Integrators who build automatic sheet loaders for laser cutters and punching machines need a slewing vacuum lifter for sheet metal. It hangs on the loader's carrier, which raises it 1000 mm. It parts the top sheet from an oiled stack, takes it up, turns it and lays it on the machine table. Stack and table stand differently at every site, so the integrator must be able to rearrange the suction points along and across the sheet without welding or drilling. The lifter works indoors, in oil mist, inside a fence.

The maker is a steel fabrication shop. Its milling machine takes work up to 800 mm, and there is no money for casting patterns or moulding tools. It will build 60 a year.

| Need | Target or limit |
|---|---|
| Load | 500 kg, one steel sheet 3000 x 1500 mm; its centre lies 0 to 100 mm from the slew axis, toward the parting end |
| Grip | EN 13155: twice the load at the low-vacuum alarm |
| Power cut, or loss of one vacuum line | sheet held until set down |
| Slew | at least 135° each way; 90° within 6 s |
| Parting | sheet to 3 mm; edge raised at least 100 mm |
| Bowed stack | suction points follow 15 mm up or down |
| Outer suction points | shift 150 mm across the sheet by hand |
| Size | 3200 x 1300 x 1200 mm |
| Mass | 400 kg |
| Duty | 20 sheets an hour, two shifts |
| Supply, from the carrier's cabinet, which has room for controls | 230 V and 24 V, 800 W in all; air at 7 bar |
| Carrier face | eight M16 in two columns 190 mm apart, 65 and 190 mm above and below the middle; two 12 mm dowels at mid height, 190 mm apart |
| Build cost | 15,000 euros |

# The design

## What one long sheet asks

The sheet weighs 4905 N. With the lifter itself, about 8 kN hangs on the carrier. The sheet's inertia is 500 × (3² + 1.5²)/12 = 469 kg m², and with the frame I reckon 615.

Three cases size the design: the full sheet on all cups, the same sheet after one vacuum line fails, and a stop from full slewing speed.

## Choices weighed

| Question | Taken | Rejected, and why |
|---|---|---|
| Frame | two 80 x 80 x 3 tubes, 33 kg | 20 mm plate, 2342 x 560: 206 kg, half the mass limit |
| Rear grip | one 250 mm two-chamber cup | two 170 mm cups, one on each circuit: a failure leaves only 1600 N of grip for a 1530 N share, against the inner chamber's 1700 N |
| Slew drive | toothed ring, motor beside the axis | gearbox on the axis: blocks the way for air and vacuum |
| Parting | one hanging bar across two arms | bar fixed to the arms: forces its cups through the arms' whole 32° |
| Pedestal | bolted to the frame | welded on: a 2.3 m frame doesn't fit the mill |

## Eight cups on two circuits

A 170 mm cup seals at 165 mm. At the 75% alarm level it holds π/4 × 165² × 0.075 = 1600 N, just twice the 800 N that a single cup may carry. A 160 mm cup seals at 154 mm and would hold 1400 N, a factor of only 1.75. The rear cup holds 1700 N in its inner chamber and 1640 N in its outer one. Together the eight hold 7 × 1600 + 3340 = 14,500 N, or nearly 3 times the load. Loads aren't shared evenly, so I count on 2.6.

One circuit takes the third arm's three cups and the outer chamber. The other takes the second and fourth arms and the inner chamber. If only the first is left, the rear carries at most 4905 × 445/1655 = 1320 N, and each front cup up to 1294 N with the sheet 100 mm forward. That is a factor of 1.2. If only the other is left, the inner chamber carries up to 1530 N, a factor of only 1.1.

Each circuit has an ejector with a check valve, a 5.2 litre tank and a grip valve that stays open without power. A battery works the alarm.

Four more stations are built with capped stems. The integrator adds cups there for thin sheet, and the others don't pay for them.

## A frame the integrator can rearrange

Four 50 x 50 x 4 cross arms are clamped under the beams by U-bolts, so they move along without drilling. Tubes welded through the arms keep the clamps from crushing them. Sleeves slide on the arms and lock with hand knobs, at the four spare stations too, where set screws would need a key.

- **Beam:** after a vacuum failure, up to 4905 × 1310/2175 = 2950 N hangs on the fourth arm, 615 mm outside the pedestal's pads. That gives 2.95 × 0.615/2 = 0.91 kN m on each beam, and 41 MPa at 22 cm³.
- **Cross arm:** 1300 N acts up to 220 mm outside the clamp hole, with the sleeve slid right out. On 7.1 cm³ left there, that is 40 MPa.

## Cups that follow a bowed stack

Each lifting cup hangs on a hollow stem with 40 mm of float and a ball joint that tilts 10°. A switch at the middle of the third arm stops the carrier after 19 mm. Other cups can then find the sheet 19 mm lower or 21 mm higher.

The second arm's lone cup hangs on a polyurethane ring. It gives, and so leaves the rear of the plate to the larger cup.

## Turning 615 kg m²

A 21-tooth pinion drives the ring's 80 teeth behind a 100:1 reducer, 381:1 in all. At 30°/s the motor runs at 1900 rpm. Its amplifier and the stop circuit sit in the carrier's cabinet.

| | Needed | Available |
|---|---|---|
| Torque at the ring | 615 × 0.3 = 185 N m, about 240 with friction | 350 rated, 550 peak |
| Reducer torque | 550 × 21/80 = 144 N m | 200 N m |
| Reducer radial load | 144/0.0315/cos 20° = 4.9 kN | 6.6 kN |

At 550 N m the axis stops in about 10°. A stop on the motor's 2.5 N m brake puts up to 250 N m on the reducer, more than its rated 200, and 250/0.0315/cos 20° = 8.4 kN on its bearings, more than their 6.6, so its emergency ratings for both have to be checked with the maker, or a weaker brake chosen. The limit switches trip at 157° and the buffers meet at 170°, which leaves 13°.

Five air and vacuum ways and the signals pass through a rotary union with a slip ring, inside the hollow pedestal.

## Peeling one edge

Two 50 x 60 mm air cylinders draw back hooked arms hinged ahead of the beams. They need no servo axis, which saves cost. Each pulls 1155 N on an 82 mm crank, so the pair gives 2 × 1155 × 0.082 × 0.9 = 170 N m. The arm and 40 kg of sheet edge ask about 116. At the top they ask 152, but there the crank has grown to 128 mm.

The bar's pivot rises 113 mm and moves 40 mm inward. The bar swings below it, so the cups don't drag the sheet. A tube ties the two arms together.

## Materials and processes at 60 a year

With no patterns or moulds to pay for, nearly everything comes from laser, saw and lathe.

| Pieces | Material | Process and what it asks |
|---|---|---|
| Beams, arms, sleeves, bracket members | S235 tube | sawn square, drilled, welded; closed tubes need vents |
| Cheeks, hooks, gussets, pads, lugs | S235 plate | laser cut; pin holes reamed in line after welding |
| Pedestal | S235 | welded, then its ring seat milled; base 700 x 654 mm fits the mill |
| Floor plate | S235, 20 mm | laser cut and milled; never welded, so it stays flat |
| Cover | DC01, 2 mm | laser cut, two bends, welded sides |
| Sliding stems | S355 tube | turned, ground, hard chromed |
| Guides, stem heads, spacers | 11SMnPb30 bar | turned, zinc plated |
| Pins | C45 | turned, zinc plated |
| Pinion | 16MnCr5 | hobbed, case-hardened, bore ground |

Slewing ring, servo, reducer, union, cups, cylinders, valves and fittings are bought.

## Assembly and service

1. Clamp the cross arms under the welded frame; fit guides, stems and cups.
2. Pin on the peel arm, hang the bar, and fit the cylinders.
3. Bolt on the pedestal, then the ring, floor plate, union and chassis.
4. Lower the motor, reducer and pinion in as one unit; fit tanks, equipment panel and hoses.
5. Join the cover's leads and fit the cover.

Hoses run along the beams in screwed-down fittings. The cover draws 440 mm forward with its leads still joined. Spanner flats hold a stem while its cup is changed, and the ring has grease nipples.

## Check against the brief

The model below doesn't yet have the longer bellows for the parting cups, the shock absorbers for the slew stop or a gasket for the cover. Its release waits for all three.

| Target | Verdict |
|---|---|
| 500 kg, 3000 x 1500 mm | met by calculation for beams and cross arms, 41 and 40 MPa against S235's yield of 235; not shown for the bracket, which takes the 8 kN 336 mm beside and 260 mm behind the slew axis and has to be worked out; proof load to be tested |
| Twice the load at the alarm | estimated 2.6 for the set, and 1600/800 = 2.0 for its worst cup, with nothing to spare; to be tested |
| Held after a failure | in a power cut all cups hold, as the grip and ejector valves are open without power; with one line lost, it holds at a factor of about 1.1: the rear's inner chamber lets go at 1700/1530 - 1 = 0.11 g; a sudden start can double the added pull, so the instructions have the integrator set the carrier to start and stop at under 0.05 g with a sheet on; the rear's share and the holding time to be tested |
| Slew 135°; 90° in 6 s | met: 155°; 3.0 + 1.7 = 4.7 s |
| Edge raised 100 mm | missed on a bowed stack, and met by calculation on a flat one, with little to spare: the cups draw in 15 of the 19 mm of float, which leaves 113 - 4 = 109 mm, if the carrier runs on less than 9 mm after the switch; an edge bowed 15 mm up leaves 109 - 15 = 94 mm, so the longer bellows must draw in at least 6 mm more, plus what the carrier runs on; parting of oiled 3 mm sheet to be tested |
| Bow of 15 mm | met for the lifting cups, 19 mm down and 21 mm up, if the carrier runs on less than 21 - 15 = 6 mm after the switch, which the integrator has to confirm; missed by the three parting cups, which follow only as one bar and need longer bellows to follow 15 mm each; the stroke, and the edge lift it leaves, have to be worked out |
| Cups shift 150 mm | met: the sleeves slide 170 mm, and all lock with hand knobs; hose slack to be tested |
| Rearranged without welding or drilling | met: clamped arms, sliding sleeves; load shares and hoses to be checked for each layout |
| Size | met: 2833 x 1150 x 1081 mm, within 3200 x 1300 x 1200 |
| Mass 400 kg | met by estimate, 300 to 340 kg; to be weighed |
| Duty | drive met, 240 of 350 N m; fatigue of the welds at some 320 lifts a day to be worked out; wear to be tested |
| Oil mist | cups and ring seals are nitrile; not shown for the gear under the cover, which has no gasket in the model yet, nor for the polycarbonate vacuum filters, beacon and display: enclosure ratings and resistance to the oil have to be checked |
| 230 V, 800 W; 7 bar | met: 288 W at the ring at peak, 62 W at 24 V, plus losses; air gear set to 7 bar |
| Carrier face | met: eight 17.5 mm holes in columns 190 mm apart, 65 and 190 mm above and below the middle; two 12 mm dowel holes at mid height, 190 mm apart |
| 15,000 euros | not costed, so parts and shop hours have to be priced before release; served by laser and tube work, air cylinders and capped spare stations |

I leave these weak spots in for now, but the first and the last stay open:

- A single 170 mm cup may carry 800 N and holds just twice that. The 800 N is a reckoned share that has to be measured; if it proves higher, the cup must be larger.
- A plate too short for the rear cup is limited to 150 kg, and lifts only with that cup's switch muted by key.
- Plate over 3 mm isn't peeled.
- The load's inertia is 15 times the motor's, so the servo needs careful tuning.
- The slew buffers stop a creeping frame only. At full speed it holds 615 × 0.524²/2 = 84 J, too much for a 20 mm buffer, so there the limit switches must work. A stop that holds if one fails is still missing: shock absorbers must replace the buffers and take the 84 J and the motor's push; their place and stroke, which must leave the frame its 10° to stop after a limit switch, and the strength of the stop have to be worked out.

design.py (build123d, millimetres) builds the pieces and their assembly, and ends with product, the parts list, where each made piece names the folder of its shop programs. Its other words: bodies: what moves as one, the first standing still; joins: how the copies of a body hold; joints: a tree, each at 0 in the pose drawn; stops: copies that meet at the end of a range; loops: pins that close a linkage; couples: gears, screws, belts and cables; springs: their two ends; cables: drawn only; order: each copy with the way it comes from, and how far; show: about six seconds of the product at work; stands: false if it is held, hung or bolted down; mounted: what a wall, door or bench holds; part_of: the larger machine; carries: the load of its use; yearly: how many are made in a year; spec: the ratings, loads, sizes and flows of such a product; drives: what moves each axis; tools: tool points with their payload; unit: two parts of one bought reducer or screw. Part 1 of 4:

FILE: design.py
"""Slewing vacuum lifter for sheet metal, 500 kg, with a peel bar that parts the top sheet from the stack."""
import math

from build123d import *


# ---------------------------------------------------------------- frame (z = 0 is the plane of the cup lips)
BEAM, BEAM_WALL, TUBE_R = 80, 3, 6  # square tube EN 10219
BEAM_Y, BEAM_Z, BEAM_FROM, BEAM_TO = 240, 265, -1355, 987
BEAM_TOP, BEAM_LOW = BEAM_Z + BEAM / 2, BEAM_Z - BEAM / 2
BEAM_IN, BEAM_OUT = BEAM_Y - BEAM / 2, BEAM_Y + BEAM / 2
TUBE, TUBE_WALL, ARM_WALL = 50, 3, 4  # cross members, peel bar and uprights; the cross arms' wall bears the clamp screws
CAP_T, CAP_INSET, VENT_D, VENT_Y = 3, 1, 6, 120
MEMBER_Z = 258  # cross members lie low, and the hoses pass over them
PAD_X, PAD_L, PAD_T, PAD_IN, PAD_OUT, PAD_R = 285, 130, 10, 206, 327, 8
PAD_BOLT_Y, PAD_BOLT_PITCH, M16_CLEAR = 303, 80, 17.5
SADDLE_L, SADDLE_W, SADDLE_T = 70, 120, 6
ARM_X, ARM_L = (-1265, -555, 390, 910), 1114
ARM_TOP = BEAM_LOW - SADDLE_T
ARM_Z, ARM_LOW = ARM_TOP - TUBE / 2, ARM_TOP - TUBE
U_D, U_SPAN, U_R, U_H, U_THREAD, M8_CLEAR = 10, 91, 11, 156, 25, 9  # the bends lie on the beam's corners
CRUSH_D, CRUSH_WALL, CRUSH_HOLE, CRUSH_BEVEL = 16, 2.5, 16.1, 2  # tubes that keep the U-bolts from crushing the arms
ARM_STOP_Y = 545  # a screw head under each end keeps a loose sleeve on its arm
SIDES = (-1, 1)  # near, far

# ---------------------------------------------------------------- cup stations
STATION_Y, STEM_OUT = (-490, 0, 490), 55
STATIONS = [(x + STEM_OUT, y) for x in ARM_X for y in STATION_Y]
CUPPED = [k for k, (x, y) in enumerate(STATIONS) if x > 0 or y == 0]  # eight cups
SPARE = [k for k in range(len(STATIONS)) if k not in CUPPED]  # capped stems, which take cups for thin sheet
TWIN, SPRUNG, SENSED = 1, 4, 7  # the stations with the two-chamber cup, the load spring and the touch switch
PLAIN = [k for k in CUPPED if k != TWIN]
SLEEVE, SLEEVE_WALL, SLEEVE_R, SLEEVE_L, M10_CLEAR = 60, 4, 8, 70, 11
CLAMP_OUT = 10  # the screw bears toward the stem, so that the cup's pull doesn't tip the sleeve
SLEEVE_LOW = ARM_LOW - SLEEVE_WALL
LUG_T, LUG_W, LUG_BACK, LUG_R = 12, 56, 36, 25
LUG_Z = SLEEVE_LOW - LUG_T
FINE, RELIEF, LEAD = 1.5, 3, 0.5  # pitch of the fine threads, width of their relief, lead-in chamfer
GUIDE_AF, GUIDE_HEX, GUIDE_THREAD, GUIDE_D, GUIDE_H, GUIDE_THROAT = 27, 8, 24, 22, 70, 14.5
GUIDE_Z = LUG_Z - GUIDE_HEX
LOAD_SPRING_H = 16  # lets the lone cup of the second arm give 2 mm, so that the two-chamber cup takes the rear of the plate
BUSH_BORE, BUSH_D, BUSH_L, BUSH_TIGHT = 14, 16, 15, 0.04  # ISO 3547 wrapped bush and its interference in H7
FLOAT, CUP_TILT = 40, 10
STEM_Z, STEM_D, STEM_STOP_D, STEM_BORE = 80, 13.92, 16, 6  # 13.96 with its chrome
STEM_L, STEM_STOP = GUIDE_Z + GUIDE_H - STEM_Z, GUIDE_Z - FLOAT - STEM_Z
FOOT_THREAD, FOOT_L, TOP_THREAD, TOP_L = 14, 17, 12, 15
STEM_AF, STEM_FLAT, STEM_FLAT_Z = 14, 12, 9  # spanner flats that hold the stem while a cup is changed
HEAD_AF, HEAD_H, HEAD_SCREW, HEAD_SCREW_Z = 22, 24, 4, 8
SPRING_D, SPRING_WIRE, SPRING_COILS, SPRING_L, SPRING_FREE = 21, 1.8, 8.5, GUIDE_Z - STEM_Z, 70
VALVE_Z = STEM_Z + STEM_L + HEAD_H
CUP_D, BALL_Z, BALL_D, STUD_AF, STUD_H = 170, 47, 20, 21, 20
CUP_RUBBER = [(82.5, 0), (85, 0), (85, 8), (47, 43), (39, 46), (39, 38), (6, 38), (6, 24), (42, 24)]
CUP_CLEATS, CUP_CLEAT = 8, (26, 6, 10)  # ribs that keep thin sheet from dishing
CUP_PLATE = [(4, 38), (4, 30), (6, 30), (6, 38), (39, 38), (39, 47), (36, 50), (17, 50), (14, 54), (4, 54)]
TWIN_D, TWIN_PORT = 250, (0, -72)  # a bead at 170 parts the two chambers: the stem feeds the inner one and this port the outer
TWIN_SENSOR_PORT = (0, -TWIN_PORT[1])  # a vacuum switch reads the outer chamber past its flow check
TWIN_RUBBER = [(85, 0), (89, 0), (89, 5), (66, 24), (90, 24), (122, 0), (125, 0), (125, 8), (92, 43), (85, 46), (85, 38), (6, 38), (6, 24), (54, 24), (85, 2)]
TWIN_PLATE = [*CUP_PLATE[:4], (85, 38), (85, 47), (82, 50), *CUP_PLATE[-3:]]
BELLOWS_RUBBER = [(63, 0), (69, 0), (69, 14), (63, 23), (70, 31), (70, 39), (48, 64), (37, 68), (37, 62), (6, 62),
                  *CUP_RUBBER[-2:], (37, 56), (44, 56), (63, 35), (55, 23)]  # a cleated inner stop holds the sheet in the plane of the flat cups
BELLOWS_PLATE = [(3, 62), (37, 62), (37, 72), (34, 75), (13, 75), (13, 88), (7, 88), (7, 69), (3, 69)]
WELD_NUT_AF, WELD_NUT_H, WELD_NUT_HOLE, WELD_NUT_COLLAR = 17, 8, 12.5, (12.4, 1.15)  # DIN 929 M10, its hole and its centring collar
KNOB_D, KNOB_H, KNOB_HUB, KNOB_HUB_H, KNOB_STUD, KNOB_LOBES = 50, 34, 18, 17, 20, 7  # DIN 6336
TOUCH_Y, TOUCH_Z, TOUCH_PLATE, TOUCH_PLATE_Y = 13.5, 233, (40, 55, 6), 26  # the switch loses the stem's head after 19 mm of float, more than the cups draw in

# ---------------------------------------------------------------- peel arm (x, z)
HINGE, ROD_PIN, CYLINDER_TILT, PEEL_RANGE = (1190, 237), (1388, 333), 4, 32.4  # the cylinders' whole stroke
CHEEK_T, CHEEK_R = 8, 24
CHEEK_OUTLINE = [(HINGE[0], HINGE[1] - CHEEK_R), (1046, 223), (1000, 231), (925, 231), (925, 299), (990, 299), (1010, 329), (1041, 329), (1066, 272), (HINGE[0], HINGE[1] + CHEEK_R)]
TIE_X, TIE_Z, TIE_L = 1100, 234, 80  # plate between the cheeks
HOOK_GAP, HOOK_R, HOOK_EYE_R = 23, 24, 19
HOOK_OUTLINE = [(HINGE[0], HINGE[1] - HOOK_R), (1341, 217), (1366, 292), (1370, 186), (1386, 175), (1424, 175), (1437, 186), (1437, 292), (1403, 344), (1379, 349), (1235, 263), (HINGE[0], HINGE[1] + HOOK_R)]
BAR_X, BAR_Z, SWING_Z, SWING = 1405, 141, 250, (-36, 5)  # the bar hangs between the hooks, and swings so that it doesn't drag the sheet
SWING_STOP, HOOK_SPACER_D, HOOK_SPACER_BAR = 35, 18, 20  # the lower spacers are its pivots and the upper ones its stops
HOOK_BOLTS = [(BAR_X, SWING_Z), (BAR_X, SWING_Z + SWING_STOP)]
HANGER_W, HANGER_NOTCH, HANGER_BUSH_D = 38, (24, 40), 20  # ISO 3547 wrapped bush
SHIM_D, SHIM_BORE, SHIM_T = 25, 18.1, 1  # DIN 988 shims locate the near hanger, and the far one floats
HOOK_TIE, HOOK_TIE_D, HOOK_TIE_L = (1320, 255), 30, 2 * (BEAM_Y - CHEEK_T) - HOOK_GAP  # keeps both sides in step
BOSS_D, BOSS_L, BOSS_PLAY = 30, 76.5, 0.3
HINGE_BUSH_D, HINGE_BUSH_L, HINGE_BUSH_FLANGE, HINGE_BUSH_T = 18, 17, 24, 1  # ISO 3547 flanged bush
PIN_D, REAR_PIN_D, PIN_PLAY, PIN_HEAD, PIN_HEAD_H, PIN_END = 16, 12, 0.04, 6, 4, 4
CLIP_T, CLIP_SLOT = 1, 1.1
CLIPS = {16: (15.2, 2.2, 3.7), 12: (11.5, 1.8, 3.3)}  # DIN 471: groove, width, lug
FORK_GRIP, HOOK_GRIP = BEAM + 2 * CHEEK_T, HOOK_GAP + 2 * CHEEK_T
FORK_PLAY, HOOK_PLAY = 1.2, 0.6  # end play of the pins: the tube's width sets the cheeks, a turned spacer the hooks
FORK_REACH, HOOK_REACH = FORK_GRIP + FORK_PLAY, HOOK_GRIP + HOOK_PLAY  # from a pin's head to its groove
BAR_LOW, BAR_TOP = BAR_Z - TUBE / 2, BAR_Z + TUBE / 2
PEEL_STEM_Z, PEEL_SHANK_D, PEEL_SHANK_L, PEEL_TOP_L = 88, 14, 48, 24
STEM_TUBE_D, PEEL_HOLE = 20, 20.1  # tubes in the bar that the stems are clamped on
PEEL_BORE, PEEL_BORE_L = 8, 66  # the wider half of its air way
M12_WASHER, M12_THIN = 2.5, 6
PEEL_HEAD_Z = BAR_TOP + M12_WASHER + M12_THIN
# ISO 15552 cylinder 50 x 60, its MP4 eye bracket and an ISO 12240-4 rod end
BORE, STROKE, CYL_E, CYL_CAP, CYL_TG, CYL_TAPPED = 50, 60, 65, 33, 46.5, 16
CYL_BODY, CYL_COLLAR_D, CYL_COLLAR, CYL_REAR_COLLAR = 106 + STROKE, 40, 26, 4
ROD_D, ROD_OUT, ROD_THREAD, ROD_THREAD_L, ROD_NUT = 20, 37, 16, 32, 8
EYE_REACH, EYE_PLATE, EYE_W, EYE_R = 27, 11, 32, 13
ROD_END_L, ROD_END_D, ROD_END_W, ROD_BALL_D, ROD_BALL_W, ROD_END_NECK, ROD_END_TAPPED = 64, 38, 15, 28.6, 21, 22, 28
CYL_LENGTH = EYE_REACH + CYL_BODY + ROD_OUT + STROKE + ROD_NUT + ROD_END_L
REAR_PIN = (ROD_PIN[0] - CYL_LENGTH * math.cos(math.radians(CYLINDER_TILT)), ROD_PIN[1] - CYL_LENGTH * math.sin(math.radians(CYLINDER_TILT)))
CYL_PORTS = (CYL_CAP / 2, CYL_BODY - CYL_CAP / 2)
REAR_SPACER_D, REAR_SPACER_BORE, REAR_SPACER_L = 18, 12.5, (BEAM - EYE_W) / 2 - 0.5
REED, REED_AT, SLOT_DEEP, SLOT_LIP = (5, 5.2, 24), (54, 112), 3, 0.3
TIE_SCREW, TIE_SCREW_L, TIE_HEAD = 6, 26, (12, CYL_TAPPED + 1)  # collar screws hold the caps and take the mountings

# ---------------------------------------------------------------- pedestal and slewing ring
BASE_Z, BASE_T, BASE_BORE, BASE_R = BEAM_TOP + PAD_T, 15, 150, 12
BASE_QUARTER = [(270, 0), (270, 130), (PAD_X + PAD_L / 2, PAD_IN), (PAD_X + PAD_L / 2, PAD_OUT), (PAD_X - PAD_L / 2, PAD_OUT), (175, 265), (0, 265)]
PAD_BOLTS = [(sx * PAD_X + k * PAD_BOLT_PITCH / 2, s * PAD_BOLT_Y) for s in SIDES for sx in SIDES for k in SIDES]
HUB_Z, HUB_D, HUB_WALL, HUB_H = BASE_Z + BASE_T, 219, 6, 117
GUSSETS, GUSSET_T, GUSSET_FOOT, GUSSET_TOP, GUSSET_TOE, GUSSET_SNIPE = 8, 8, 266, 182, 6, 10
GUSSET_HOLE_D, GUSSET_HOLE = 56, (162, 55)
THICK, RECESS, PILOT_PLAY = 20, 2, 0.1  # heavy plate, and the milled seats that centre the races
FLANGE_Z, FLANGE_D, FLANGE_BORE = HUB_Z + HUB_H, 374, 190
FLOOR_CLAMP, FLANGE_CLAMP_R = (120, 175), 170  # holes that hold the floor plate and the pedestal on the mill and then drain them
EAR_W, EAR_R = 44, 6
DOG_IN, DOG_OUT, DOG_H, DOG_EAR = 190, 214, 46, 226
RING_D, RACE_D, RACE_GAP, RACE_H, RACE_STEP = 370, 305, 1, 50, 6
INNER_Z, INNER_D = FLANGE_Z + THICK - RECESS, RACE_D - 2 * RACE_GAP
OUTER_Z = INNER_Z + RACE_STEP
RING_BOLTS, OUTER_BOLT_R, INNER_BOLT_R, OUTER_TAPPED, INNER_SINK, M10_SINK_D, M12_CLEAR = 12, 171, 136, 30, 11, 17.5, 13.5
BALLS, RING_BALL_D, SEAL_W, SEAL_T, SEAL_PRESS = 36, 14, 5, 3, 0.5
NIPPLE_AT, NIPPLE_SINK_D, NIPPLE_SINK = (105, 285), 18, 11
MODULE, RING_TEETH, PINION_TEETH, PRESSURE, BACKLASH, RING_FACE, RING_ADDENDUM = 3, 80, 21, 20, 0.25, 30, 2.5
DRIVE_V = MODULE * (RING_TEETH - PINION_TEETH) / 2
PINION_Z, PINION_H = 480, 39
SHAFT_D, SHAFT_PLAY, KEY, KEY_H, KEY_L, KEY_SHAFT, KEY_HUB = 32, 0.01, 10, 8, 32, 5, 3.3  # DIN 6885 key
END_WASHER_D, END_WASHER_T, M6_CLEAR = 42, 5, 6.6

# ---------------------------------------------------------------- head (u to its right, v to its back)
HEAD_TURN, SLEW_HALF = 43, 155
FLOOR_Z = OUTER_Z + RACE_H - RECESS
DECK = FLOOR_Z + THICK
HEAD_W, HEAD_FRONT, HEAD_BACK = 400, -205, 200
SWITCH_AT, SWITCH_D, SWITCH_L, SWITCH_GAP = (180, 15, -15), 12, 50, 1  # home, and limits that trip at 157 degrees; the buffers meet at 170
TARGET_W, TARGET_L, TARGET_T, TARGET_R = 18, 38, 6, 3  # strip that the switches see: it stays under a limit switch as far as the buffer
TARGET_HOLES, TARGET_TAPPED, M4_SINK_D = [(0, s * 10) for s in SIDES], 9, 8.96  # countersinks for ISO 10642
TARGET_SINK, TARGET_PLAY = 2, 0.4  # its pocket in the toothed race
TARGET_SEAT = RACE_H - TARGET_SINK
SWITCH_Z = INNER_Z + TARGET_SEAT + TARGET_T + SWITCH_GAP
STOP_AT, STOP_OUTLINE, BUFFER_AT = -30, [(190, 0), (190, -44), (212, -44), (276, -6), (276, 0)], (202, -28)
STOP_SCREW_R, STOP_TAPPED, DOG_AT = (198, 218), 17, STOP_AT + 180
BUFFER_D, BUFFER_H, BUFFER_PLATE, BUFFER_STUD = 20, 15, 2, 9
WALL_T, BACK_H = 10, 522
BACK_V = HEAD_BACK - WALL_T
RIB_FRONT, RIB_H, RIB_WINDOW = -56, 490, (160, 370, 30)
COVER_T, COVER_R, COVER_GAP = 2, 6, 0.5
COVER_PROFILE = [(HEAD_BACK, 526), (-125, 526), (-230, 82), (HEAD_FRONT, COVER_GAP)]  # outside, v and height over the floor plate
INSIDE_U = HEAD_W / 2 - COVER_T
CHASSIS_U, COVER_HOLE = INSIDE_U - COVER_GAP, 7.5  # the cover slides over the ribs with room for welding and coat; its sides spring onto them at under 80 MPa
CHASSIS_FOOT = 36  # blocks on the ribs, by which the welded chassis is screwed to the finished floor plate
COVER_SCREWS = [(v, h) for v in (-25, 160) for h in (40, 460)]
M22, M22_CLEAR, M22_NUT_AF, M22_NUT_H, M22_TAIL = 22, 22.5, 28, 6, 20
BEACON_AT, BEACON_D, BEACON_H = (-100, -60), 56, 16
DISPLAY_DOWN, DISPLAY, DISPLAY_H, DISPLAY_FACE = 26, 32, 6, 20
BRACKET_FROM, BRACKET_TO, BRACKET_DEEP, BRACKET_WALL, BRACKET_R = -316, 110, 120, 4, 8
BRACKET_V = HEAD_BACK + BRACKET_DEEP / 2
TOP_MEMBER_H, LOW_MEMBER_H, LOW_MEMBER_Z, UPRIGHT_L = 80, 60, 586, 296
UPRIGHT_Z = LOW_MEMBER_Z + LOW_MEMBER_H
MOUNT_W, MOUNT_H, MOUNT_Z = 240, 448, 804
MOUNT_BOLTS, MOUNT_DOWELS, DOWEL_D = [(v, h) for v in (-95, 95) for h in (-190, -65, 65, 190)], [(-95, 0), (95, 0)], 12
LOW_MEMBER_HOLES = [(31, 2, 24), (66, 6, 18)]  # from the flange, over the middle, diameter
UPRIGHT_SLOT, UPRIGHT_V = 16, HEAD_BACK + BRACKET_R
WEB_W, WEB_H, BAND_L, BAND_H, BAND_Z, RIB_T = 96, 264, 112, 10, 758, 8

# ---------------------------------------------------------------- slew drive, all
REDUCER_RATIO = 100
REDUCER_FLANGE, REDUCER_FLANGE_T, REDUCER_D, REDUCER_H, SPIGOT_D, SPIGOT_H, REDUCER_PCD = 101, 12, 90, 140, 90, 15, 120
REDUCER_NOSE = (100, 55)  # houses the taper roller bearings that carry the pinion
REDUCER_ROOM = [(0, -SPIGOT_H), (20.05, -SPIGOT_H), (20.05, 45), (38, 45), (38, 96), (20, 96), (20, 136), (35.02, 136), (35.02, REDUCER_H), (0, REDUCER_H)]
REDUCER_OUTPUT = [(0, -58), (SHAFT_D / 2 - LEAD, -58), (SHAFT_D / 2 - SHAFT_PLAY / 2, -58 + LEAD), (SHAFT_D / 2 - SHAFT_PLAY / 2, -20), (20, -20), (20, 45.1), (37, 45.1), (37, 70), (0, 70)]
REDUCER_INPUT = [(0, 70.1), (24, 70.1), (24, 95.9), (19.95, 95.9), (19.95, 134), (9.5, 134), (9.5, 104), (0, 104)]
SHAFT_TAPPED, KEY_Z = 19, -39
CLAMP_AT, CLAMP_SLIT, CLAMP_SEAT, CLAMP_KEY_HOLE = (13.5, 127), 1.5, 4, 8  # screw of the slit input hub
MOTOR, MOTOR_R, MOTOR_FLANGE_T, MOTOR_L, MOTOR_PCD, MOTOR_SPIGOT, BRAKE_L, ENCODER_L, ADAPTER_T = 80, 10, 10, 105, 90, (70, 3), 40, 25, 20
STATOR_ROOM = [(0, -3), (10.05, -3), (10.05, 16), (24.4, 16), (24.4, 90), (7.55, 90), (7.55, MOTOR_L), (0, MOTOR_L)]
ROTOR = [(0, -35), (9.5, -35), (9.5, -3), (10, -3), (10, 16.1), (24, 16.1), (24, 89.9), (7.5, 89.9), (7.5, 157), (0, 157)]
MOTOR_PLUG, MOTOR_PLUG_OUT, MOTOR_PLUG_SIDE = (26, 22, 26), 57, 14

# ---------------------------------------------------------------- vacuum and control gear under the cover, all
G14, G14_PITCH = 13.16, 1.337  # ISO 228 G1/4
TANK_U, TANK_V, TANK_Z, TANK_D, TANK_WALL, TANK_L, TANK_CAP_D = 116, 106, 620, 139.7, 3, 370, 138  # 5.2 litres each
STRAP_W, STRAP_L, STRAP_PITCH = 40, 508, 480  # their tapped holes, and the earth screws', lie clear of the bracket's seams
TANK_TAB = BACK_V - RIB_T - TANK_V
PANEL_W, PANEL_H, PANEL_T, PANEL_Z = 394, 360, 4, 805
PANEL_V, PANEL_SCREW_U, PANEL_SCREW_Z, M5_CLEAR, M4_CLEAR = RIB_FRONT - PANEL_T, CHASSIS_U - WALL_T / 2, (650, 960), 5.5, 4.5
AIR_Z, AIR_HOLE, GROMMET = 865, 22, (16, 11, 20, 2)
SOCKET_U, SOCKET_Z, SOCKET_THREAD = (-40, 0, 40), 680, 20
EARTH_AT, BOND_AT, BOND_STUD, TERMINAL_L = [(-40, 1045), (40, 1045)], (0, 100), (6.5, 0.8, 10), 17  # earth screws on the back plate; weld stud under the cover's top
SOCKET = [(0, -14), (10, -14), (10, 0), (13.5, 0), (13.5, 4), (11.5, 4), (11.5, 22), (9.5, 22), (9.5, 10), (0, 10)]
FOOT_T, FOOT_R, STUB, STUB_WALL = 5, 6, 8, 3.5  # feet and push-in ports of the units
HOSE, AIR_HOSE, LEAD_D = 10, 8, 4
# each unit: its body; its places (u, z); its two feet; its ports (x, y, out from the panel, way, tube)
EJECTOR, EJECTOR_AT, EJECTOR_FEET = (32, 90, 40), [(s * 130, 905) for s in SIDES], [(-22, 28), (22, 28)]
EJECTOR_PORTS = {"vacuum": (0, 45, 20, (0, 1), HOSE), -1: (-16, -25, 20, (-1, 0), AIR_HOSE), 1: (16, -25, 20, (1, 0), AIR_HOSE)}
GRIP, GRIP_AT, GRIP_FEET = (40, 64, 50), [(s * 155, 760) for s in SIDES], [(-26, -15), (26, -15)]
GRIP_PORTS = {"tank": (0, -32, 20, (0, -1), HOSE), "cups": (0, 32, 20, (0, 1), HOSE), -1: (-20, 22, 38, (-1, 0), AIR_HOSE), 1: (20, 22, 38, (1, 0), AIR_HOSE)}
FILTER, FILTER_AT, FILTER_FEET = (44, 100, 40), [(s * 84, 700) for s in SIDES], [(-28, -30), (28, -30)]
FILTER_PORTS = {"in": (0, 50, 20, (0, 1), HOSE), "out": (0, -50, 20, (0, -1), HOSE)}
ISLAND, ISLAND_AT, ISLAND_FEET = (110, 64, 50), [(0, 780)], [(-61, -20), (61, -20)]
ISLAND_PORTS = {"supply": (0, 32, 39, (0, 1), HOSE), "edge": (0, -32, 39, (0, -1), AIR_HOSE), **{(name, s): port for s in SIDES for name, port in (
    ("ejector", (s * 40, 32, 20, (0, 1), AIR_HOSE)), ("blow", (s * 55, 2, 38, (s, 0), AIR_HOSE)), ("peel", (s * 12, -32, 20, (0, -1), AIR_HOSE)))}}
EDGE_EJECTOR, EDGE_EJECTOR_AT, EDGE_EJECTOR_FEET = (38, 70, 26), (160, 22), [(-25, 0), (25, 0)]  # for the peel cups, under the base plate
EDGE_EJECTOR_PORTS = {"air": (0, -35, 14, (0, -1), AIR_HOSE), **{s: (s * 10, 35, 14, (0, 1), HOSE) for s in SIDES}}
REGULATOR, REGULATOR_FEET = (46, 50, 46), [(-29, 19), (-29, -19)]
COIL, SILENCER, BOWL, SLICE = (30, 30, 30), (22, 36), (34, 46, -30), (14, 54, 12)
G18, G18_PITCH, G18_L, SENSOR_Y = 9.73, 0.907, 8, 20  # ISO 228 G1/8
GAUGE, SENSOR = (39, 26), (24, 24, 30)
RAIL_Z, RAIL_L, RAIL_SCREW, RAIL = 935, 196, 90, (35, 27, 7.5, 1)  # EN 60715 top hat
IO_MODULE, TERMINALS, BATTERY, MODULE_U, BARB = (76, 80, 60), (36, 80, 46), (40, 80, 60), 60, 0.6

# ---------------------------------------------------------------- rotary union and slip ring on the slew axis, all
UNION_PILOT, UNION_FLANGE, UNION_FLANGE_T, UNION_BOLT_R, UNION_SHAFT, UNION_SHAFT_L = 60, 96, 12, 40, 50, 120
UNION_D, UNION_Z, UNION_TOP = 88, 365, FLOOR_Z + RECESS - UNION_FLANGE_T - 1
UNION_ARM, UNION_ARM_R = (20, 3), 85  # a springy torque arm, screwed under the base plate
UNION_IN_R, UNION_OUT_R, UNION_LEADS = 20, 30, 12
# each way: its angle on the head, its angle on the frame, its tube
UNION_WAYS = {("vacuum", -1): (180, 270, HOSE), ("vacuum", 1): (0, 90, HOSE), ("peel", -1): (240, 210, AIR_HOSE), ("peel", 1): (300, 330, AIR_HOSE), "edge": (60, 30, AIR_HOSE), "leads": (120, 150, UNION_LEADS)}

# ---------------------------------------------------------------- push-in fittings on the frame
FIT_D, FIT_AXIS, FIT_REACH, FIT_BORE, FIT_IN, FIT_BOSS = 18, 9, 28, 7, 8, 14
CROSS_EAR, FORK_IN, FORK_OUT, FORK_SPREAD = (14, 14), 36, 18, 12
ELBOW_AF, ELBOW_HEX, ELBOW_AXIS, ELBOW_THREAD, STRAIGHT_L = 16, 5.5, 16.5, 7, 20
FEED_Y, FEED_FORK_X, TOP_CROSS_X, LOOP_X, FORK_X, AIR_FORKS = 130, -160, -450, -1070, (45, 725), ((725, 282), (640, 248))
SPLITTER, SPLITTER_X = (44, 24, 14), 958
TIE_W, TIE_T, TIE_TOP_X, TIE_SIDE_X = 4.8, 1.3, -850, -202

# head diameter, head height, key
SOCKET_HEADS = {4: (7, 4, 3), 5: (8.5, 5, 4), 6: (10, 6, 5), 8: (13, 8, 6), 10: (16, 10, 8), 12: (18, 12, 10)}
BUTTON_HEADS = {6: (10.5, 3.3, 4)}
SUNK_HEADS = {4: (M4_SINK_D, 2.48, 2.5)}
UP, DOWN = (Align.CENTER, Align.CENTER, Align.MIN), (Align.CENTER, Align.CENTER, Align.MAX)


# ================================================================ helpers
def polar(r, angle):
    return r * math.cos(math.radians(angle)), r * math.sin(math.radians(angle))


def circle_of(r, count, first=0):
    return [polar(r, first + 360 * k / count) for k in range(count)]


def about(points, origin):
    return [(x - origin[0], y - origin[1]) for x, y in points]


def facing(origin, z, x=None):
    """A place whose z axis points the given way."""
    return Location(Plane(origin=origin, z_dir=z, x_dir=x))


def outline(points, radius=0, plane=Plane.XY):
    """A polygon, its corners rounded."""
    area = sum(a[0] * b[1] - a[1] * b[0] for a, b in zip(points, points[1:] + points[:1]))
    with BuildSketch(plane) as sketch:
        Polygon(*(points if area > 0 else points[::-1]), align=None)
        if radius:
            fillet(sketch.vertices(), radius)
    return sketch.sketch


def half_section(points):
    """Radius and height, to be revolved about z."""
    return outline(points, plane=Plane.XZ)


def hexagon(af, z=0):
    with BuildSketch(Plane.XY.offset(z)) as sketch:
        RegularPolygon(af / 2, 6, major_radius=False)
    return sketch.sketch


def tube_section(w, h, wall, r, plane):
    with BuildSketch(plane) as sketch:
        RectangleRounded(w, h, r)
        RectangleRounded(w - 2 * wall, h - 2 * wall, r - wall, mode=Mode.SUBTRACT)
    return sketch.sketch


def threaded_end(d, shoulder, length, way):
    """Outline of a fine thread, from its shoulder through the relief to the chamfered tip."""
    r, root = d / 2, d / 2 - 1.1
    return [(root, shoulder), (root, shoulder + way * RELIEF), (r, shoulder + way * RELIEF), (r, shoulder + way * (length - 1)), (r - 1, shoulder + way * length)]


def gear_outline(teeth, root, tip, thick, first=0):
    """Involute teeth, thick on the pitch circle, the first of them at the given angle."""
    pitch = MODULE * teeth / 2
    base = pitch * math.cos(math.radians(PRESSURE))
    involute = lambda r: math.tan(math.acos(base / r)) - math.acos(base / r)
    half = lambda r: math.degrees(thick / 2 / pitch + involute(pitch) - involute(r))
    start = max(root, base)
    radii = [start + (tip - start) * (k / 5) ** 1.5 for k in range(6)]
    with BuildSketch() as sketch:
        with BuildLine():
            for k in range(teeth):
                at, step = first + 360 * k / teeth, 360 / teeth
                for way in SIDES:
                    Spline(*[polar(r, at + way * half(r)) for r in radii])
                    if start > root:
                        Line(polar(root, at + way * half(start)), polar(start, at + way * half(start)))
                ThreePointArc(polar(tip, at - half(tip)), polar(tip, at), polar(tip, at + half(tip)))
                ThreePointArc(polar(root, at + half(start)), polar(root, at + step / 2), polar(root, at + step - half(start)))
        make_face()
    return sketch.sketch


def inside_of(points, t):
    """The inner face of sheet of thickness t that lies to the left of the given line."""
    normals = [Vector(a[1] - b[1], b[0] - a[0]).normalized() for a, b in zip(points, points[1:])]
    mitres = [normals[0], *[(a + b) / (1 + a.dot(b)) for a, b in zip(normals, normals[1:])], normals[-1]]
    return [(p[0] + t * m.X, p[1] + t * m.Y) for p, m in zip(points, mitres)]


# ================================================================ places
HEAD = Rot(0, 0, HEAD_TURN)
DRIVE = HEAD * Pos(0, DRIVE_V, DECK) * Rot(0, 0, 90)
SERVO = DRIVE * Pos(0, 0, REDUCER_H)
OUTER_BOLTS, INNER_BOLTS = circle_of(OUTER_BOLT_R, RING_BOLTS), circle_of(INNER_BOLT_R, RING_BOLTS, 180 / RING_BOLTS)
FLOOR_CLAMPS, FLANGE_CLAMPS = [(a * FLOOR_CLAMP[0], b * FLOOR_CLAMP[1]) for a in SIDES for b in SIDES], circle_of(FLANGE_CLAMP_R, 4, 45)
FEET = [(s * (CHASSIS_U - WALL_T - CHASSIS_FOOT / 2), v) for s in SIDES for v in (RIB_FRONT + CHASSIS_FOOT / 2, BACK_V - CHASSIS_FOOT / 2)]
STOP, STOP_SCREWS = HEAD * Rot(0, 0, STOP_AT), [polar(r, STOP_AT) for r in STOP_SCREW_R]
UNION_BOLTS, UNION_ARM_AT = [polar(UNION_BOLT_R, a) for a in (30, 150, 210, 330)], (-UNION_ARM_R, 0)
REDUCER_BOLTS, MOTOR_BOLTS = circle_of(REDUCER_PCD / 2, 4, 45), circle_of(MOTOR_PCD / 2, 4, 45)
CYL_BOLTS = [(a * CYL_TG / 2, b * CYL_TG / 2) for a in SIDES for b in SIDES]
SWITCHES, TARGET = [polar(INNER_BOLT_R, a) for a in SWITCH_AT], polar(INNER_BOLT_R, 180)
TARGET_SCREWS = [(TARGET[0] + x, TARGET[1] + y) for x, y in TARGET_HOLES]
U_LEGS = [s * BEAM_Y + k * U_SPAN / 2 for s in SIDES for k in SIDES]
CROSSINGS = [(x, s * BEAM_Y) for x in ARM_X for s in SIDES]
STRAP_BOLTS = [(s * TANK_U, TANK_Z + TANK_L / 2 + k * STRAP_PITCH / 2) for s in SIDES for k in SIDES]
PANEL_SCREWS = [(s * PANEL_SCREW_U, z) for s in SIDES for z in PANEL_SCREW_Z]
UNIT_SCREWS = [(u + x, z + y) for places, feet in ((EJECTOR_AT, EJECTOR_FEET), (GRIP_AT, GRIP_FEET), (FILTER_AT, FILTER_FEET), (ISLAND_AT, ISLAND_FEET)) for u, z in places for x, y in feet]
RAIL_SCREWS = [(s * RAIL_SCREW, RAIL_Z) for s in SIDES]
REGULATOR_SCREWS = [(-x, AIR_Z + y) for x, y in REGULATOR_FEET]
CREASE, SKIRT = (Vector(0, *p) for p in COVER_PROFILE[2:])
SKIRT_WAY = (SKIRT - CREASE).normalized()
DISPLAY_PLACE = facing(CREASE + SKIRT_WAY * DISPLAY_DOWN, (0, SKIRT_WAY.Z, -SKIRT_WAY.Y), (1, 0, 0))
BEACON_PLACE = Pos(*BEACON_AT, COVER_PROFILE[0][1])
COVER = HEAD * Pos(0, 0, DECK)
BOND_PLACE = COVER * facing((*BOND_AT, COVER_PROFILE[0][1] - COVER_T), (0, 0, -1), (1, 0, 0))


def side_on(x, y, z):
    """For a plate drawn in side view; its thickness runs from y toward the near side."""
    return facing((x, y, z), (0, -1, 0), (1, 0, 0))


def end_on(x, y, z):
    """For a plate drawn in end view; its thickness runs from x to the right."""
    return facing((x, y, z), (1, 0, 0), (0, 1, 0))


def on_panel(u, z, out=0):
    return HEAD * side_on(u, PANEL_V - out, z)


def on_back(u, z, out=0):
    return HEAD * facing((u, HEAD_BACK + out, z), (0, 1, 0), (-1, 0, 0))


def cylinder_place(s, along=0):
    """z runs along the cylinder from its rear face, and the ports (+y) look inboard."""
    c, n = polar(1, CYLINDER_TILT)
    return facing((REAR_PIN[0], s * BEAM_Y, REAR_PIN[1]), (c, 0, n), (s * -n, 0, s * c)) * Pos(0, 0, EYE_REACH + along)


def pin_place(at, s, grip):
    """Pins go in from outboard; z = 0 is under the head."""
    return facing((at[0], s * (BEAM_Y + grip / 2), at[1]), (0, s, 0), (-s, 0, 0))


EARTHS = [HEAD * side_on(u, BACK_V, z) for u, z in EARTH_AT] + [BOND_PLACE * Pos(0, 0, BOND_STUD[1])]
EDGE_EJECTOR_PLACE = facing((*EDGE_EJECTOR_AT, BASE_Z), (0, 0, -1), (0, 1, 0))
EDGE_EJECTOR_SCREWS = [EDGE_EJECTOR_PLACE * Pos(*foot) for foot in EDGE_EJECTOR_FEET]
FEED_CROSSES = [facing((0, s * FEED_Y, BASE_Z), (0, 0, -1), (1, 0, 0)) for s in SIDES]
FEED_FORK = facing((FEED_FORK_X, FEED_Y, BASE_Z), (0, 0, -1), (-1, 0, 0))
TOP_CROSSES = [Pos(TOP_CROSS_X, s * BEAM_Y, BEAM_TOP) for s in SIDES]
OUTER_FORKS = [side_on(x, -BEAM_OUT, BEAM_Z - 2) for x in FORK_X]
LOOP_FORK = Pos(LOOP_X, BEAM_Y, BEAM_TOP) * Rot(0, 0, 180)
INNER_FORKS = [side_on(x, BEAM_IN, z) for x, z in AIR_FORKS]
SPLITTERS = [Pos(SPLITTER_X, s * BEAM_Y, BEAM_TOP) for s in SIDES]
BEAM_SCREWS = [p * Pos(*CROSS_EAR) for p in TOP_CROSSES] + OUTER_FORKS + [LOOP_FORK] + INNER_FORKS + SPLITTERS
FEED_SCREWS = [p * Pos(*CROSS_EAR) for p in FEED_CROSSES] + [FEED_FORK]
VALVE_TURNS = (90, 90, -90, 0, 45, 0, 0, 60, 0, 0, -90, 0)
CUP_VALVES = [Pos(x, y, VALVE_Z) * Rot(0, 0, turn) for (x, y), turn in zip(STATIONS, VALVE_TURNS)]
PEEL_VALVES = [Pos(BAR_X, y, PEEL_HEAD_Z + HEAD_H) * Rot(0, 0, turn) for y, turn in zip(STATION_Y, (180, -90, 180))]
TWIN_VALVE, TWIN_SENSOR = (Pos(*STATIONS[TWIN]) * Pos(*port, TWIN_PLATE[-3][1]) for port in (TWIN_PORT, TWIN_SENSOR_PORT))
STEM_HEADS = [Pos(x, y, STEM_Z + STEM_L) for x, y in STATIONS] + [Pos(BAR_X, y, PEEL_HEAD_Z) for y in STATION_Y]
HEAD_SCREW_PLACE = facing((0, -HEAD_AF / 2, HEAD_SCREW_Z), (0, -1, 0))
GUIDE_TOPS = [GUIDE_Z + GUIDE_H - LOAD_SPRING_H * (k == SPRUNG) for k in range(len(STATIONS))]
TOUCH = Pos(*STATIONS[SENSED]) * facing((0, TOUCH_Y, TOUCH_Z), (0, 1, 0))
UNION_INS = {way: Pos(*polar(UNION_IN_R, at), DECK) for way, (at, _, _) in UNION_WAYS.items()}
UNION_OUTS = {way: facing((*polar(UNION_OUT_R, at), UNION_Z), (0, 0, -1)) for way, (_, at, _) in UNION_WAYS.items()}
TANK_ELBOWS = [HEAD * facing((s * TANK_U, TANK_V, z), (0, 0, way), (0, -1, 0)) for s in SIDES for z, way in ((TANK_Z + TANK_L + RIB_T, 1), (TANK_Z - RIB_T, -1))]
CYL_FITTINGS = [cylinder_place(s, z) * facing((0, CYL_E / 2, 0), (0, 1, 0), (1, 0, 0)) for s in SIDES for z in CYL_PORTS]
REEDS = [cylinder_place(s, z) * facing((s * ((CYL_E - 3) / 2 - SLOT_DEEP), 0, 0), (s, 0, 0), (0, 0, 1)) for s in SIDES for z in REED_AT]


def beam_holes(s):
    """The M4 holes for the fittings on one beam, in the beam's own coordinates."""
    return [Pos(0, -s * BEAM_Y, -BEAM_Z) * p for p in BEAM_SCREWS if p.position.Y * s > 0]


# ================================================================ frame
def make_beam(s):
    with BuildPart() as beam:
        extrude(tube_section(BEAM, BEAM, BEAM_WALL, TUBE_R, Plane.YZ.offset(BEAM_FROM)), BEAM_TO - BEAM_FROM)
        with Locations(*beam_holes(s)):
            Cylinder(4 / 2, 4 * BEAM_WALL, mode=Mode.SUBTRACT)  # tapped M4
    return beam.part


def make_near_beam():
    return make_beam(-1)


def make_far_beam():
    return make_beam(1)


def make_flat(w, h, t, r):
    with BuildPart() as plate:
        with BuildSketch():
            RectangleRounded(w, h, r)
        extrude(amount=t)
    return plate.part


def make_beam_cap():
    return make_flat(BEAM - 2 * CAP_INSET, BEAM - 2 * CAP_INSET, CAP_T, TUBE_R - CAP_INSET)


def make_arm_cap():
    return make_flat(TUBE - 2 * CAP_INSET, TUBE - 2 * CAP_INSET, CAP_T, TUBE_R - CAP_INSET)


def make_vented_tube(length):
    with BuildPart() as tube:
        extrude(tube_section(TUBE, TUBE, TUBE_WALL, TUBE_R, Plane.XZ), length / 2, both=True)
        Cylinder(VENT_D / 2, TUBE, align=DOWN, mode=Mode.SUBTRACT)  # weld vent
    return tube.part


def make_cross_member():
    return make_vented_tube(2 * BEAM_IN)


def make_pad():
    with BuildPart() as pad:
        with BuildSketch():
            with Locations((0, (PAD_IN + PAD_OUT) / 2 - PAD_BOLT_Y)):
                RectangleRounded(PAD_L, PAD_OUT - PAD_IN, PAD_R)
            with GridLocations(PAD_BOLT_PITCH, 0, 2, 1):
                Circle(M16_CLEAR / 2, mode=Mode.SUBTRACT)
        extrude(amount=PAD_T)
    return pad.part


def make_drilled_tube(wall, d, spots):
    with BuildPart() as tube:
        extrude(tube_section(TUBE, TUBE, wall, TUBE_R, Plane.XZ), ARM_L / 2, both=True)
        with Locations(*[(0, y, 0) for y in spots]):
            Cylinder(d / 2, TUBE, mode=Mode.SUBTRACT)
        chamfer([e for e in tube.edges().filter_by(GeomType.CIRCLE) if abs(e.arc_center.Z) > TUBE / 2 - 0.01], CRUSH_BEVEL)  # for welds that are ground flush
        with Locations((0, VENT_Y, 0)):
            Cylinder(VENT_D / 2, TUBE, align=DOWN, mode=Mode.SUBTRACT)  # weld vent
    return tube.part


def make_cross_arm():
    with BuildPart() as arm:
        add(make_drilled_tube(ARM_WALL, CRUSH_HOLE, U_LEGS))
        with GridLocations(0, 2 * ARM_STOP_Y, 1, 2):
            Cylinder(6 / 2, TUBE, align=DOWN, mode=Mode.SUBTRACT)  # tapped M6
    return arm.part


def make_crush_tube():
    return make_ring(CRUSH_D, CRUSH_D - 2 * CRUSH_WALL, TUBE)


def make_saddle():
    with BuildPart() as saddle:
        with BuildSketch():
            RectangleRounded(SADDLE_L, SADDLE_W, PAD_R)
            with GridLocations(0, U_SPAN, 1, 2):
                Circle(M10_CLEAR / 2, mode=Mode.SUBTRACT)
        extrude(amount=SADDLE_T)
    return saddle.part


def make_u_bolt():
    with BuildPart() as bolt:
        with BuildLine(Plane.YZ) as path:
            FilletPolyline((-U_SPAN / 2, -U_H), (-U_SPAN / 2, 0), (U_SPAN / 2, 0), (U_SPAN / 2, -U_H), radius=U_R)
        with BuildSketch(Plane(origin=(0, -U_SPAN / 2, -U_H))):
            Circle(U_D / 2)
        sweep(path=path.line)
        chamfer(bolt.edges().group_by(Axis.Z)[0], LEAD)
    return bolt.part


def make_cheek():
    with BuildPart() as cheek:
        with BuildSketch() as side:
            add(outline(about(CHEEK_OUTLINE, HINGE)))
            fillet([v for v in side.vertices() if v.X < -1], PAD_R)
            Circle(CHEEK_R)
            Circle(PIN_D / 2, mode=Mode.SUBTRACT)
            with Locations(*about([REAR_PIN], HINGE)):
                Circle(REAR_PIN_D / 2, mode=Mode.SUBTRACT)
        extrude(amount=CHEEK_T)
        chamfer([e for f in cheek.faces().filter_by(Axis.Z) for w in f.inner_wires() for e in w.edges()], LEAD)
    return cheek.part


def make_cheek_tie():
    return make_flat(TIE_L, BEAM, CHEEK_T, 2)


# ================================================================ cup stations
def make_sleeve():
    with BuildPart() as sleeve:
        extrude(tube_section(SLEEVE, SLEEVE, SLEEVE_WALL, SLEEVE_R, Plane.XZ), SLEEVE_L / 2, both=True)
        with Locations((CLAMP_OUT, 0, 0)):
            Cylinder(WELD_NUT_HOLE / 2, SLEEVE, align=UP, mode=Mode.SUBTRACT)
    return sleeve.part


def make_weld_nut():
    with BuildPart() as nut:
        add(make_nut(10, WELD_NUT_AF, WELD_NUT_H))
        with Locations((0, 0, -WELD_NUT_COLLAR[1])):
            add(make_ring(WELD_NUT_COLLAR[0], 10, WELD_NUT_COLLAR[1]))
    return nut.part


def make_switch_plate():
    """Stands on the side of a sleeve; the switch's axis is its origin."""
    w, h, t = TOUCH_PLATE
    with BuildPart() as plate:
        with BuildSketch() as side:
            with Locations((SLEEVE / 2 - STEM_OUT, SWITCH_D)):
                Rectangle(w, h, align=(Align.MIN, Align.MAX))
            fillet(side.vertices().group_by(Axis.X)[-1], PAD_R)
            Circle(SWITCH_D / 2, mode=Mode.SUBTRACT)  # tapped M12 x 1
        extrude(amount=t)
    return plate.part


def make_lug():
    with BuildPart() as lug:
        with BuildSketch() as plan:
            add(outline([(0, -LUG_R), (0, LUG_R), (-LUG_R, LUG_W / 2), (-STEM_OUT - LUG_BACK, LUG_W / 2), (-STEM_OUT - LUG_BACK, -LUG_W / 2), (-LUG_R, -LUG_W / 2)]))
            fillet(plan.vertices().group_by(Axis.X)[0], PAD_R)
            Circle(LUG_R)
            Circle(GUIDE_THREAD / 2, mode=Mode.SUBTRACT)  # tapped M24 x 1.5
        extrude(amount=LUG_T)
    return lug.part


def guide_outline(height):
    return threaded_end(GUIDE_THREAD, GUIDE_HEX, LUG_T, 1) + [(GUIDE_D / 2, height - LEAD), (GUIDE_D / 2 - LEAD, height)]


def make_guide(height=GUIDE_H):
    with BuildPart() as guide:
        extrude(hexagon(GUIDE_AF), GUIDE_HEX)
        revolve(half_section([(0, GUIDE_HEX), *guide_outline(height), (0, height)]), Axis.Z)
        Cylinder(GUIDE_THROAT / 2, height, align=UP, mode=Mode.SUBTRACT)
        with Locations((0, 0, GUIDE_HEX)):
            Cylinder(BUSH_D / 2, height, align=UP, mode=Mode.SUBTRACT)  # H7 seat of the two bushes
        chamfer(guide.faces().sort_by(Axis.Z)[-1].inner_wires()[0].edges(), LEAD)
    return guide.part


def make_short_guide():
    return make_guide(GUIDE_H - LOAD_SPRING_H)


STEM_TOP = [(STEM_STOP_D / 2, STEM_STOP), (STEM_D / 2, STEM_STOP), (STEM_D / 2, STEM_L - 0.3), (STEM_D / 2 - 0.3, STEM_L), *threaded_end(TOP_THREAD, STEM_L, TOP_L, 1)]
STEM_FOOT = threaded_end(FOOT_THREAD, 0, FOOT_L, -1)


def make_stem():
    """Hollow: the vacuum passes down it, and thread sealant locks and seals both ends. Its shoulder ends the float under the guide."""
    with BuildPart() as stem:
        revolve(half_section([(STEM_BORE / 2, -FOOT_L), *STEM_FOOT[::-1], (STEM_STOP_D / 2, 0), *STEM_TOP, (STEM_BORE / 2, STEM_L + TOP_L)]), Axis.Z)
        with Locations((0, 0, STEM_FLAT_Z)):
            with PolarLocations(STEM_AF / 2, 2):
                Box(STEM_STOP_D, STEM_STOP_D, STEM_FLAT, align=(Align.MIN, Align.CENTER, Align.CENTER), mode=Mode.SUBTRACT)
    return stem.part


def make_stem_head():
    """Rests on the guide and carries the cup's load; a set screw locks it on the stem."""
    with BuildPart() as head:
        extrude(hexagon(HEAD_AF), HEAD_H)
        Cylinder(TOP_THREAD / 2, HEAD_H, align=UP, mode=Mode.SUBTRACT)  # tapped M12 x 1.5
        with Locations(HEAD_SCREW_PLACE):
            Cylinder(HEAD_SCREW / 2, HEAD_AF / 2, align=DOWN, mode=Mode.SUBTRACT)  # tapped M4
    return head.part


def make_ring(outside, bore, height, lead=0):
    with BuildPart() as ring:
        Cylinder(outside / 2, height, align=UP)
        Cylinder(bore / 2, height, align=UP, mode=Mode.SUBTRACT)
        if lead:
            chamfer(ring.edges().filter_by(GeomType.CIRCLE), lead)
    return ring.part


def make_spring():
    return make_ring(SPRING_D, SPRING_D - 2 * SPRING_WIRE, SPRING_L)


def make_turned(points):
    with BuildPart() as part:
        revolve(half_section(points), Axis.Z)
    return part.part


def make_cup_lip(section=CUP_RUBBER):
    with BuildPart() as lip:
        revolve(half_section(section), Axis.Z)
        with Locations((0, 0, CUP_RUBBER[-1][1] + 1)):
            with PolarLocations(CUP_CLEAT[0] + 2, CUP_CLEATS):
                Box(*CUP_CLEAT, align=DOWN)
    return lip.part


def make_cup_plate(section=CUP_PLATE):
    with BuildPart() as plate:
        revolve(half_section([(0, section[1][1]), *section[2:-1], (0, section[-1][1])]), Axis.Z)
        with Locations((0, 0, BALL_Z)):
            Sphere(BALL_D / 2 + 0.05, mode=Mode.SUBTRACT)
            Cylinder(BALL_D * 0.39, BALL_D, align=UP, mode=Mode.SUBTRACT)
        Cylinder(CUP_PLATE[0][0], BALL_Z, align=UP, mode=Mode.SUBTRACT)
    return plate.part


def make_twin_cup_lip():
    with BuildPart() as lip:
        add(make_cup_lip(TWIN_RUBBER))
        with Locations(*[(*port, CUP_RUBBER[-1][1]) for port in (TWIN_PORT, TWIN_SENSOR_PORT)]):
            Cylinder(FIT_BORE / 2, BALL_Z, align=UP, mode=Mode.SUBTRACT)
    return lip.part


def make_twin_cup_plate():
    with BuildPart() as plate:
        add(make_cup_plate(TWIN_PLATE))
        with Locations(TWIN_PORT):
            Cylinder(TOP_THREAD / 2, STEM_Z, align=UP, mode=Mode.SUBTRACT)
        with Locations(TWIN_SENSOR_PORT):
            Cylinder(G18 / 2, STEM_Z, align=UP, mode=Mode.SUBTRACT)
    return plate.part


def make_cup_stud():
    with BuildPart() as stud:
        with Locations((0, 0, BALL_Z)):
            Sphere(BALL_D / 2)
            Cylinder(BALL_D * 0.3, STEM_Z - BALL_Z, align=UP)
        extrude(hexagon(STUD_AF, STEM_Z - STUD_H), STUD_H)
        with Locations((0, 0, STEM_Z)):
            Cylinder(FOOT_THREAD / 2, FOOT_L + 1, align=DOWN, mode=Mode.SUBTRACT)
        Cylinder(STEM_BORE / 2, STEM_Z, align=UP, mode=Mode.SUBTRACT)
    return stud.part


def make_stem_cap():
    with BuildPart() as cap:
        extrude(hexagon(STUD_AF), -STUD_H - 2)
        Cylinder(FOOT_THREAD / 2, FOOT_L + 1, align=DOWN, mode=Mode.SUBTRACT)
    return cap.part


def make_star_knob():
    with BuildPart() as knob:
        with BuildSketch(Plane.XY.offset(KNOB_HUB_H)) as star:
            Circle(KNOB_D / 2)
            with PolarLocations(KNOB_D * 0.56, KNOB_LOBES):
                Circle(KNOB_D * 0.15, mode=Mode.SUBTRACT)
            fillet(star.vertices(), KNOB_D * 0.06)
        extrude(amount=KNOB_H - KNOB_HUB_H)
        with Locations((0, 0, KNOB_H - KNOB_D * 0.9)):
            Sphere(KNOB_D * 0.9, mode=Mode.INTERSECT)
        Cylinder(KNOB_HUB / 2, KNOB_HUB_H, align=UP)
        Cylinder(10 / 2, KNOB_STUD, align=DOWN)
        chamfer(knob.edges().group_by(Axis.Z)[0], 2 * LEAD)
    return knob.part

# ================================================================ peel arm
def make_hook():
    with BuildPart() as hook:
        with BuildSketch() as side:
            add(outline(about(HOOK_OUTLINE, HINGE)))
            fillet([v for v in side.vertices() if v.X > 1 and v.Y + HINGE[1] < ROD_PIN[1]], TUBE_R / 2)
            Circle(HOOK_R)
            with Locations(*about([ROD_PIN], HINGE)):
                Circle(HOOK_EYE_R)
                Circle(PIN_D / 2, mode=Mode.SUBTRACT)
            Circle((BOSS_D + BOSS_PLAY) / 2, mode=Mode.SUBTRACT)
            with Locations(*about(HOOK_BOLTS, HINGE)):
                Circle(M8_CLEAR / 2, mode=Mode.SUBTRACT)
        extrude(amount=CHEEK_T)
        chamfer(hook.edges().filter_by(GeomType.CIRCLE).filter_by(lambda e: abs(e.radius - PIN_D / 2) < 0.01), LEAD)
    return hook.part


def make_hinge_boss():
    return make_ring(BOSS_D, HINGE_BUSH_D, BOSS_L, LEAD)


def make_hook_spacer():
    return make_ring(HOOK_SPACER_D - PIN_PLAY, M8_CLEAR, HOOK_GAP, LEAD)


def make_hook_tie():
    with BuildPart() as tie:
        Cylinder(HOOK_TIE_D / 2, HOOK_TIE_L)
        Cylinder(HOOK_TIE_D / 2 - TUBE_WALL, HOOK_TIE_L, mode=Mode.SUBTRACT)
        with Locations(facing((0, 0, 0), (0, -1, 0))):
            Cylinder(VENT_D / 2, HOOK_TIE_D, align=UP, mode=Mode.SUBTRACT)  # weld vent
    return tie.part


def make_hanger():
    """Its origin is the pivot; the two faces of its notch meet the upper spacer at the ends of the swing."""
    half, foot, (root, tip) = HANGER_W / 2, BAR_TOP - SWING_Z, HANGER_NOTCH
    beside = math.degrees(math.asin((HOOK_SPACER_D - PIN_PLAY) / 2 / SWING_STOP))
    inner, outer = 90 - SWING[0] + beside, 90 - SWING[1] - beside
    with BuildPart() as hanger:
        with BuildSketch() as side:
            add(outline([(-half, foot), (half, foot), (half, -tip), polar(tip, outer - 30), polar(tip, outer), polar(root, outer),
                         polar(root, inner), polar(tip, inner), polar(tip, inner + 30), (-half, -tip)]))
            fillet([v for v in side.vertices() if v.Y > foot + 1], 2)
            Circle(HANGER_BUSH_D / 2, mode=Mode.SUBTRACT)  # H7
        extrude(amount=THICK)
        chamfer([edge for face in hanger.faces().filter_by(Axis.Z) for wire in face.inner_wires() for edge in wire.edges()], LEAD)
    return hanger.part


def make_rear_spacer():
    return make_ring(REAR_SPACER_D, REAR_SPACER_BORE, REAR_SPACER_L, LEAD)


def make_peel_bar():
    return make_drilled_tube(TUBE_WALL, PEEL_HOLE, STATION_Y)


def make_stem_tube():
    return make_ring(STEM_TUBE_D, STEM_TUBE_D - 2 * CRUSH_WALL, TUBE)


PEEL_HEX = BAR_LOW - PEEL_STEM_Z
PEEL_STEM_TOP = [(PEEL_SHANK_D / 2, PEEL_HEX), (PEEL_SHANK_D / 2, PEEL_HEX + PEEL_SHANK_L - LEAD), (PEEL_SHANK_D / 2 - LEAD, PEEL_HEX + PEEL_SHANK_L), *threaded_end(TOP_THREAD, PEEL_HEX + PEEL_SHANK_L, PEEL_TOP_L, 1)]


def make_peel_stem():
    with BuildPart() as stem:
        extrude(hexagon(HEAD_AF), PEEL_HEX)
        revolve(half_section([(0, PEEL_HEX), *PEEL_STEM_TOP, (0, PEEL_STEM_TOP[-1][1])]), Axis.Z)
        revolve(half_section([(0, 0), *STEM_FOOT, (0, -FOOT_L)]), Axis.Z)
        Cylinder(STEM_BORE / 2, PEEL_STEM_TOP[-1][1], align=UP, mode=Mode.SUBTRACT)
        with Locations((0, 0, -FOOT_L)):
            Cylinder(PEEL_BORE / 2, PEEL_BORE_L, align=UP, mode=Mode.SUBTRACT)
    return stem.part


def pin_length(reach):
    return reach + CLIP_SLOT + PIN_END


def make_pin(d, reach):
    """A headed pin, f7, with a DIN 471 groove."""
    with BuildPart() as pin:
        Cylinder((d + PIN_HEAD) / 2, PIN_HEAD_H, align=UP)
        Cylinder((d - PIN_PLAY) / 2, pin_length(reach), align=DOWN)
        chamfer(pin.edges().group_by(Axis.Z)[0], 2 * LEAD)
        chamfer(pin.edges().group_by(Axis.Z)[-1], LEAD)
        with BuildSketch(Plane.XY.offset(-reach)):
            Circle(d / 2)
            Circle(CLIPS[d][0] / 2, mode=Mode.SUBTRACT)
        extrude(amount=-CLIP_SLOT, mode=Mode.SUBTRACT)
    return pin.part


def make_hinge_pin():
    return make_pin(PIN_D, FORK_REACH)


def make_rod_pin():
    return make_pin(PIN_D, HOOK_REACH)


def make_rear_pin():
    return make_pin(REAR_PIN_D, FORK_REACH)


def make_circlip(d):
    groove, width, lug = CLIPS[d]
    with BuildPart() as clip:
        with BuildSketch():
            with Locations((0, 0.2 * width)):
                Circle(groove / 2 + 0.8 * width)
            Rectangle(2.7 * lug, groove, align=(Align.CENTER, Align.MAX))
            Circle(groove / 2 + lug, mode=Mode.INTERSECT)
            Circle(groove / 2, mode=Mode.SUBTRACT)
            Rectangle(0.9 * lug, groove, align=(Align.CENTER, Align.MAX), mode=Mode.SUBTRACT)
            with Locations(*[polar((groove + lug) / 2, -90 + 21 * s) for s in SIDES]):
                Circle(0.85, mode=Mode.SUBTRACT)
        extrude(amount=CLIP_T)
    return clip.part


def make_hinge_bush():
    r, t = (HINGE_BUSH_D + BUSH_TIGHT) / 2, HINGE_BUSH_T
    return make_turned([(PIN_D / 2, t), (HINGE_BUSH_FLANGE / 2, t), (HINGE_BUSH_FLANGE / 2, 0), (r, 0), (r, t - HINGE_BUSH_L + LEAD), (r - 0.2, t - HINGE_BUSH_L), (PIN_D / 2, t - HINGE_BUSH_L)])
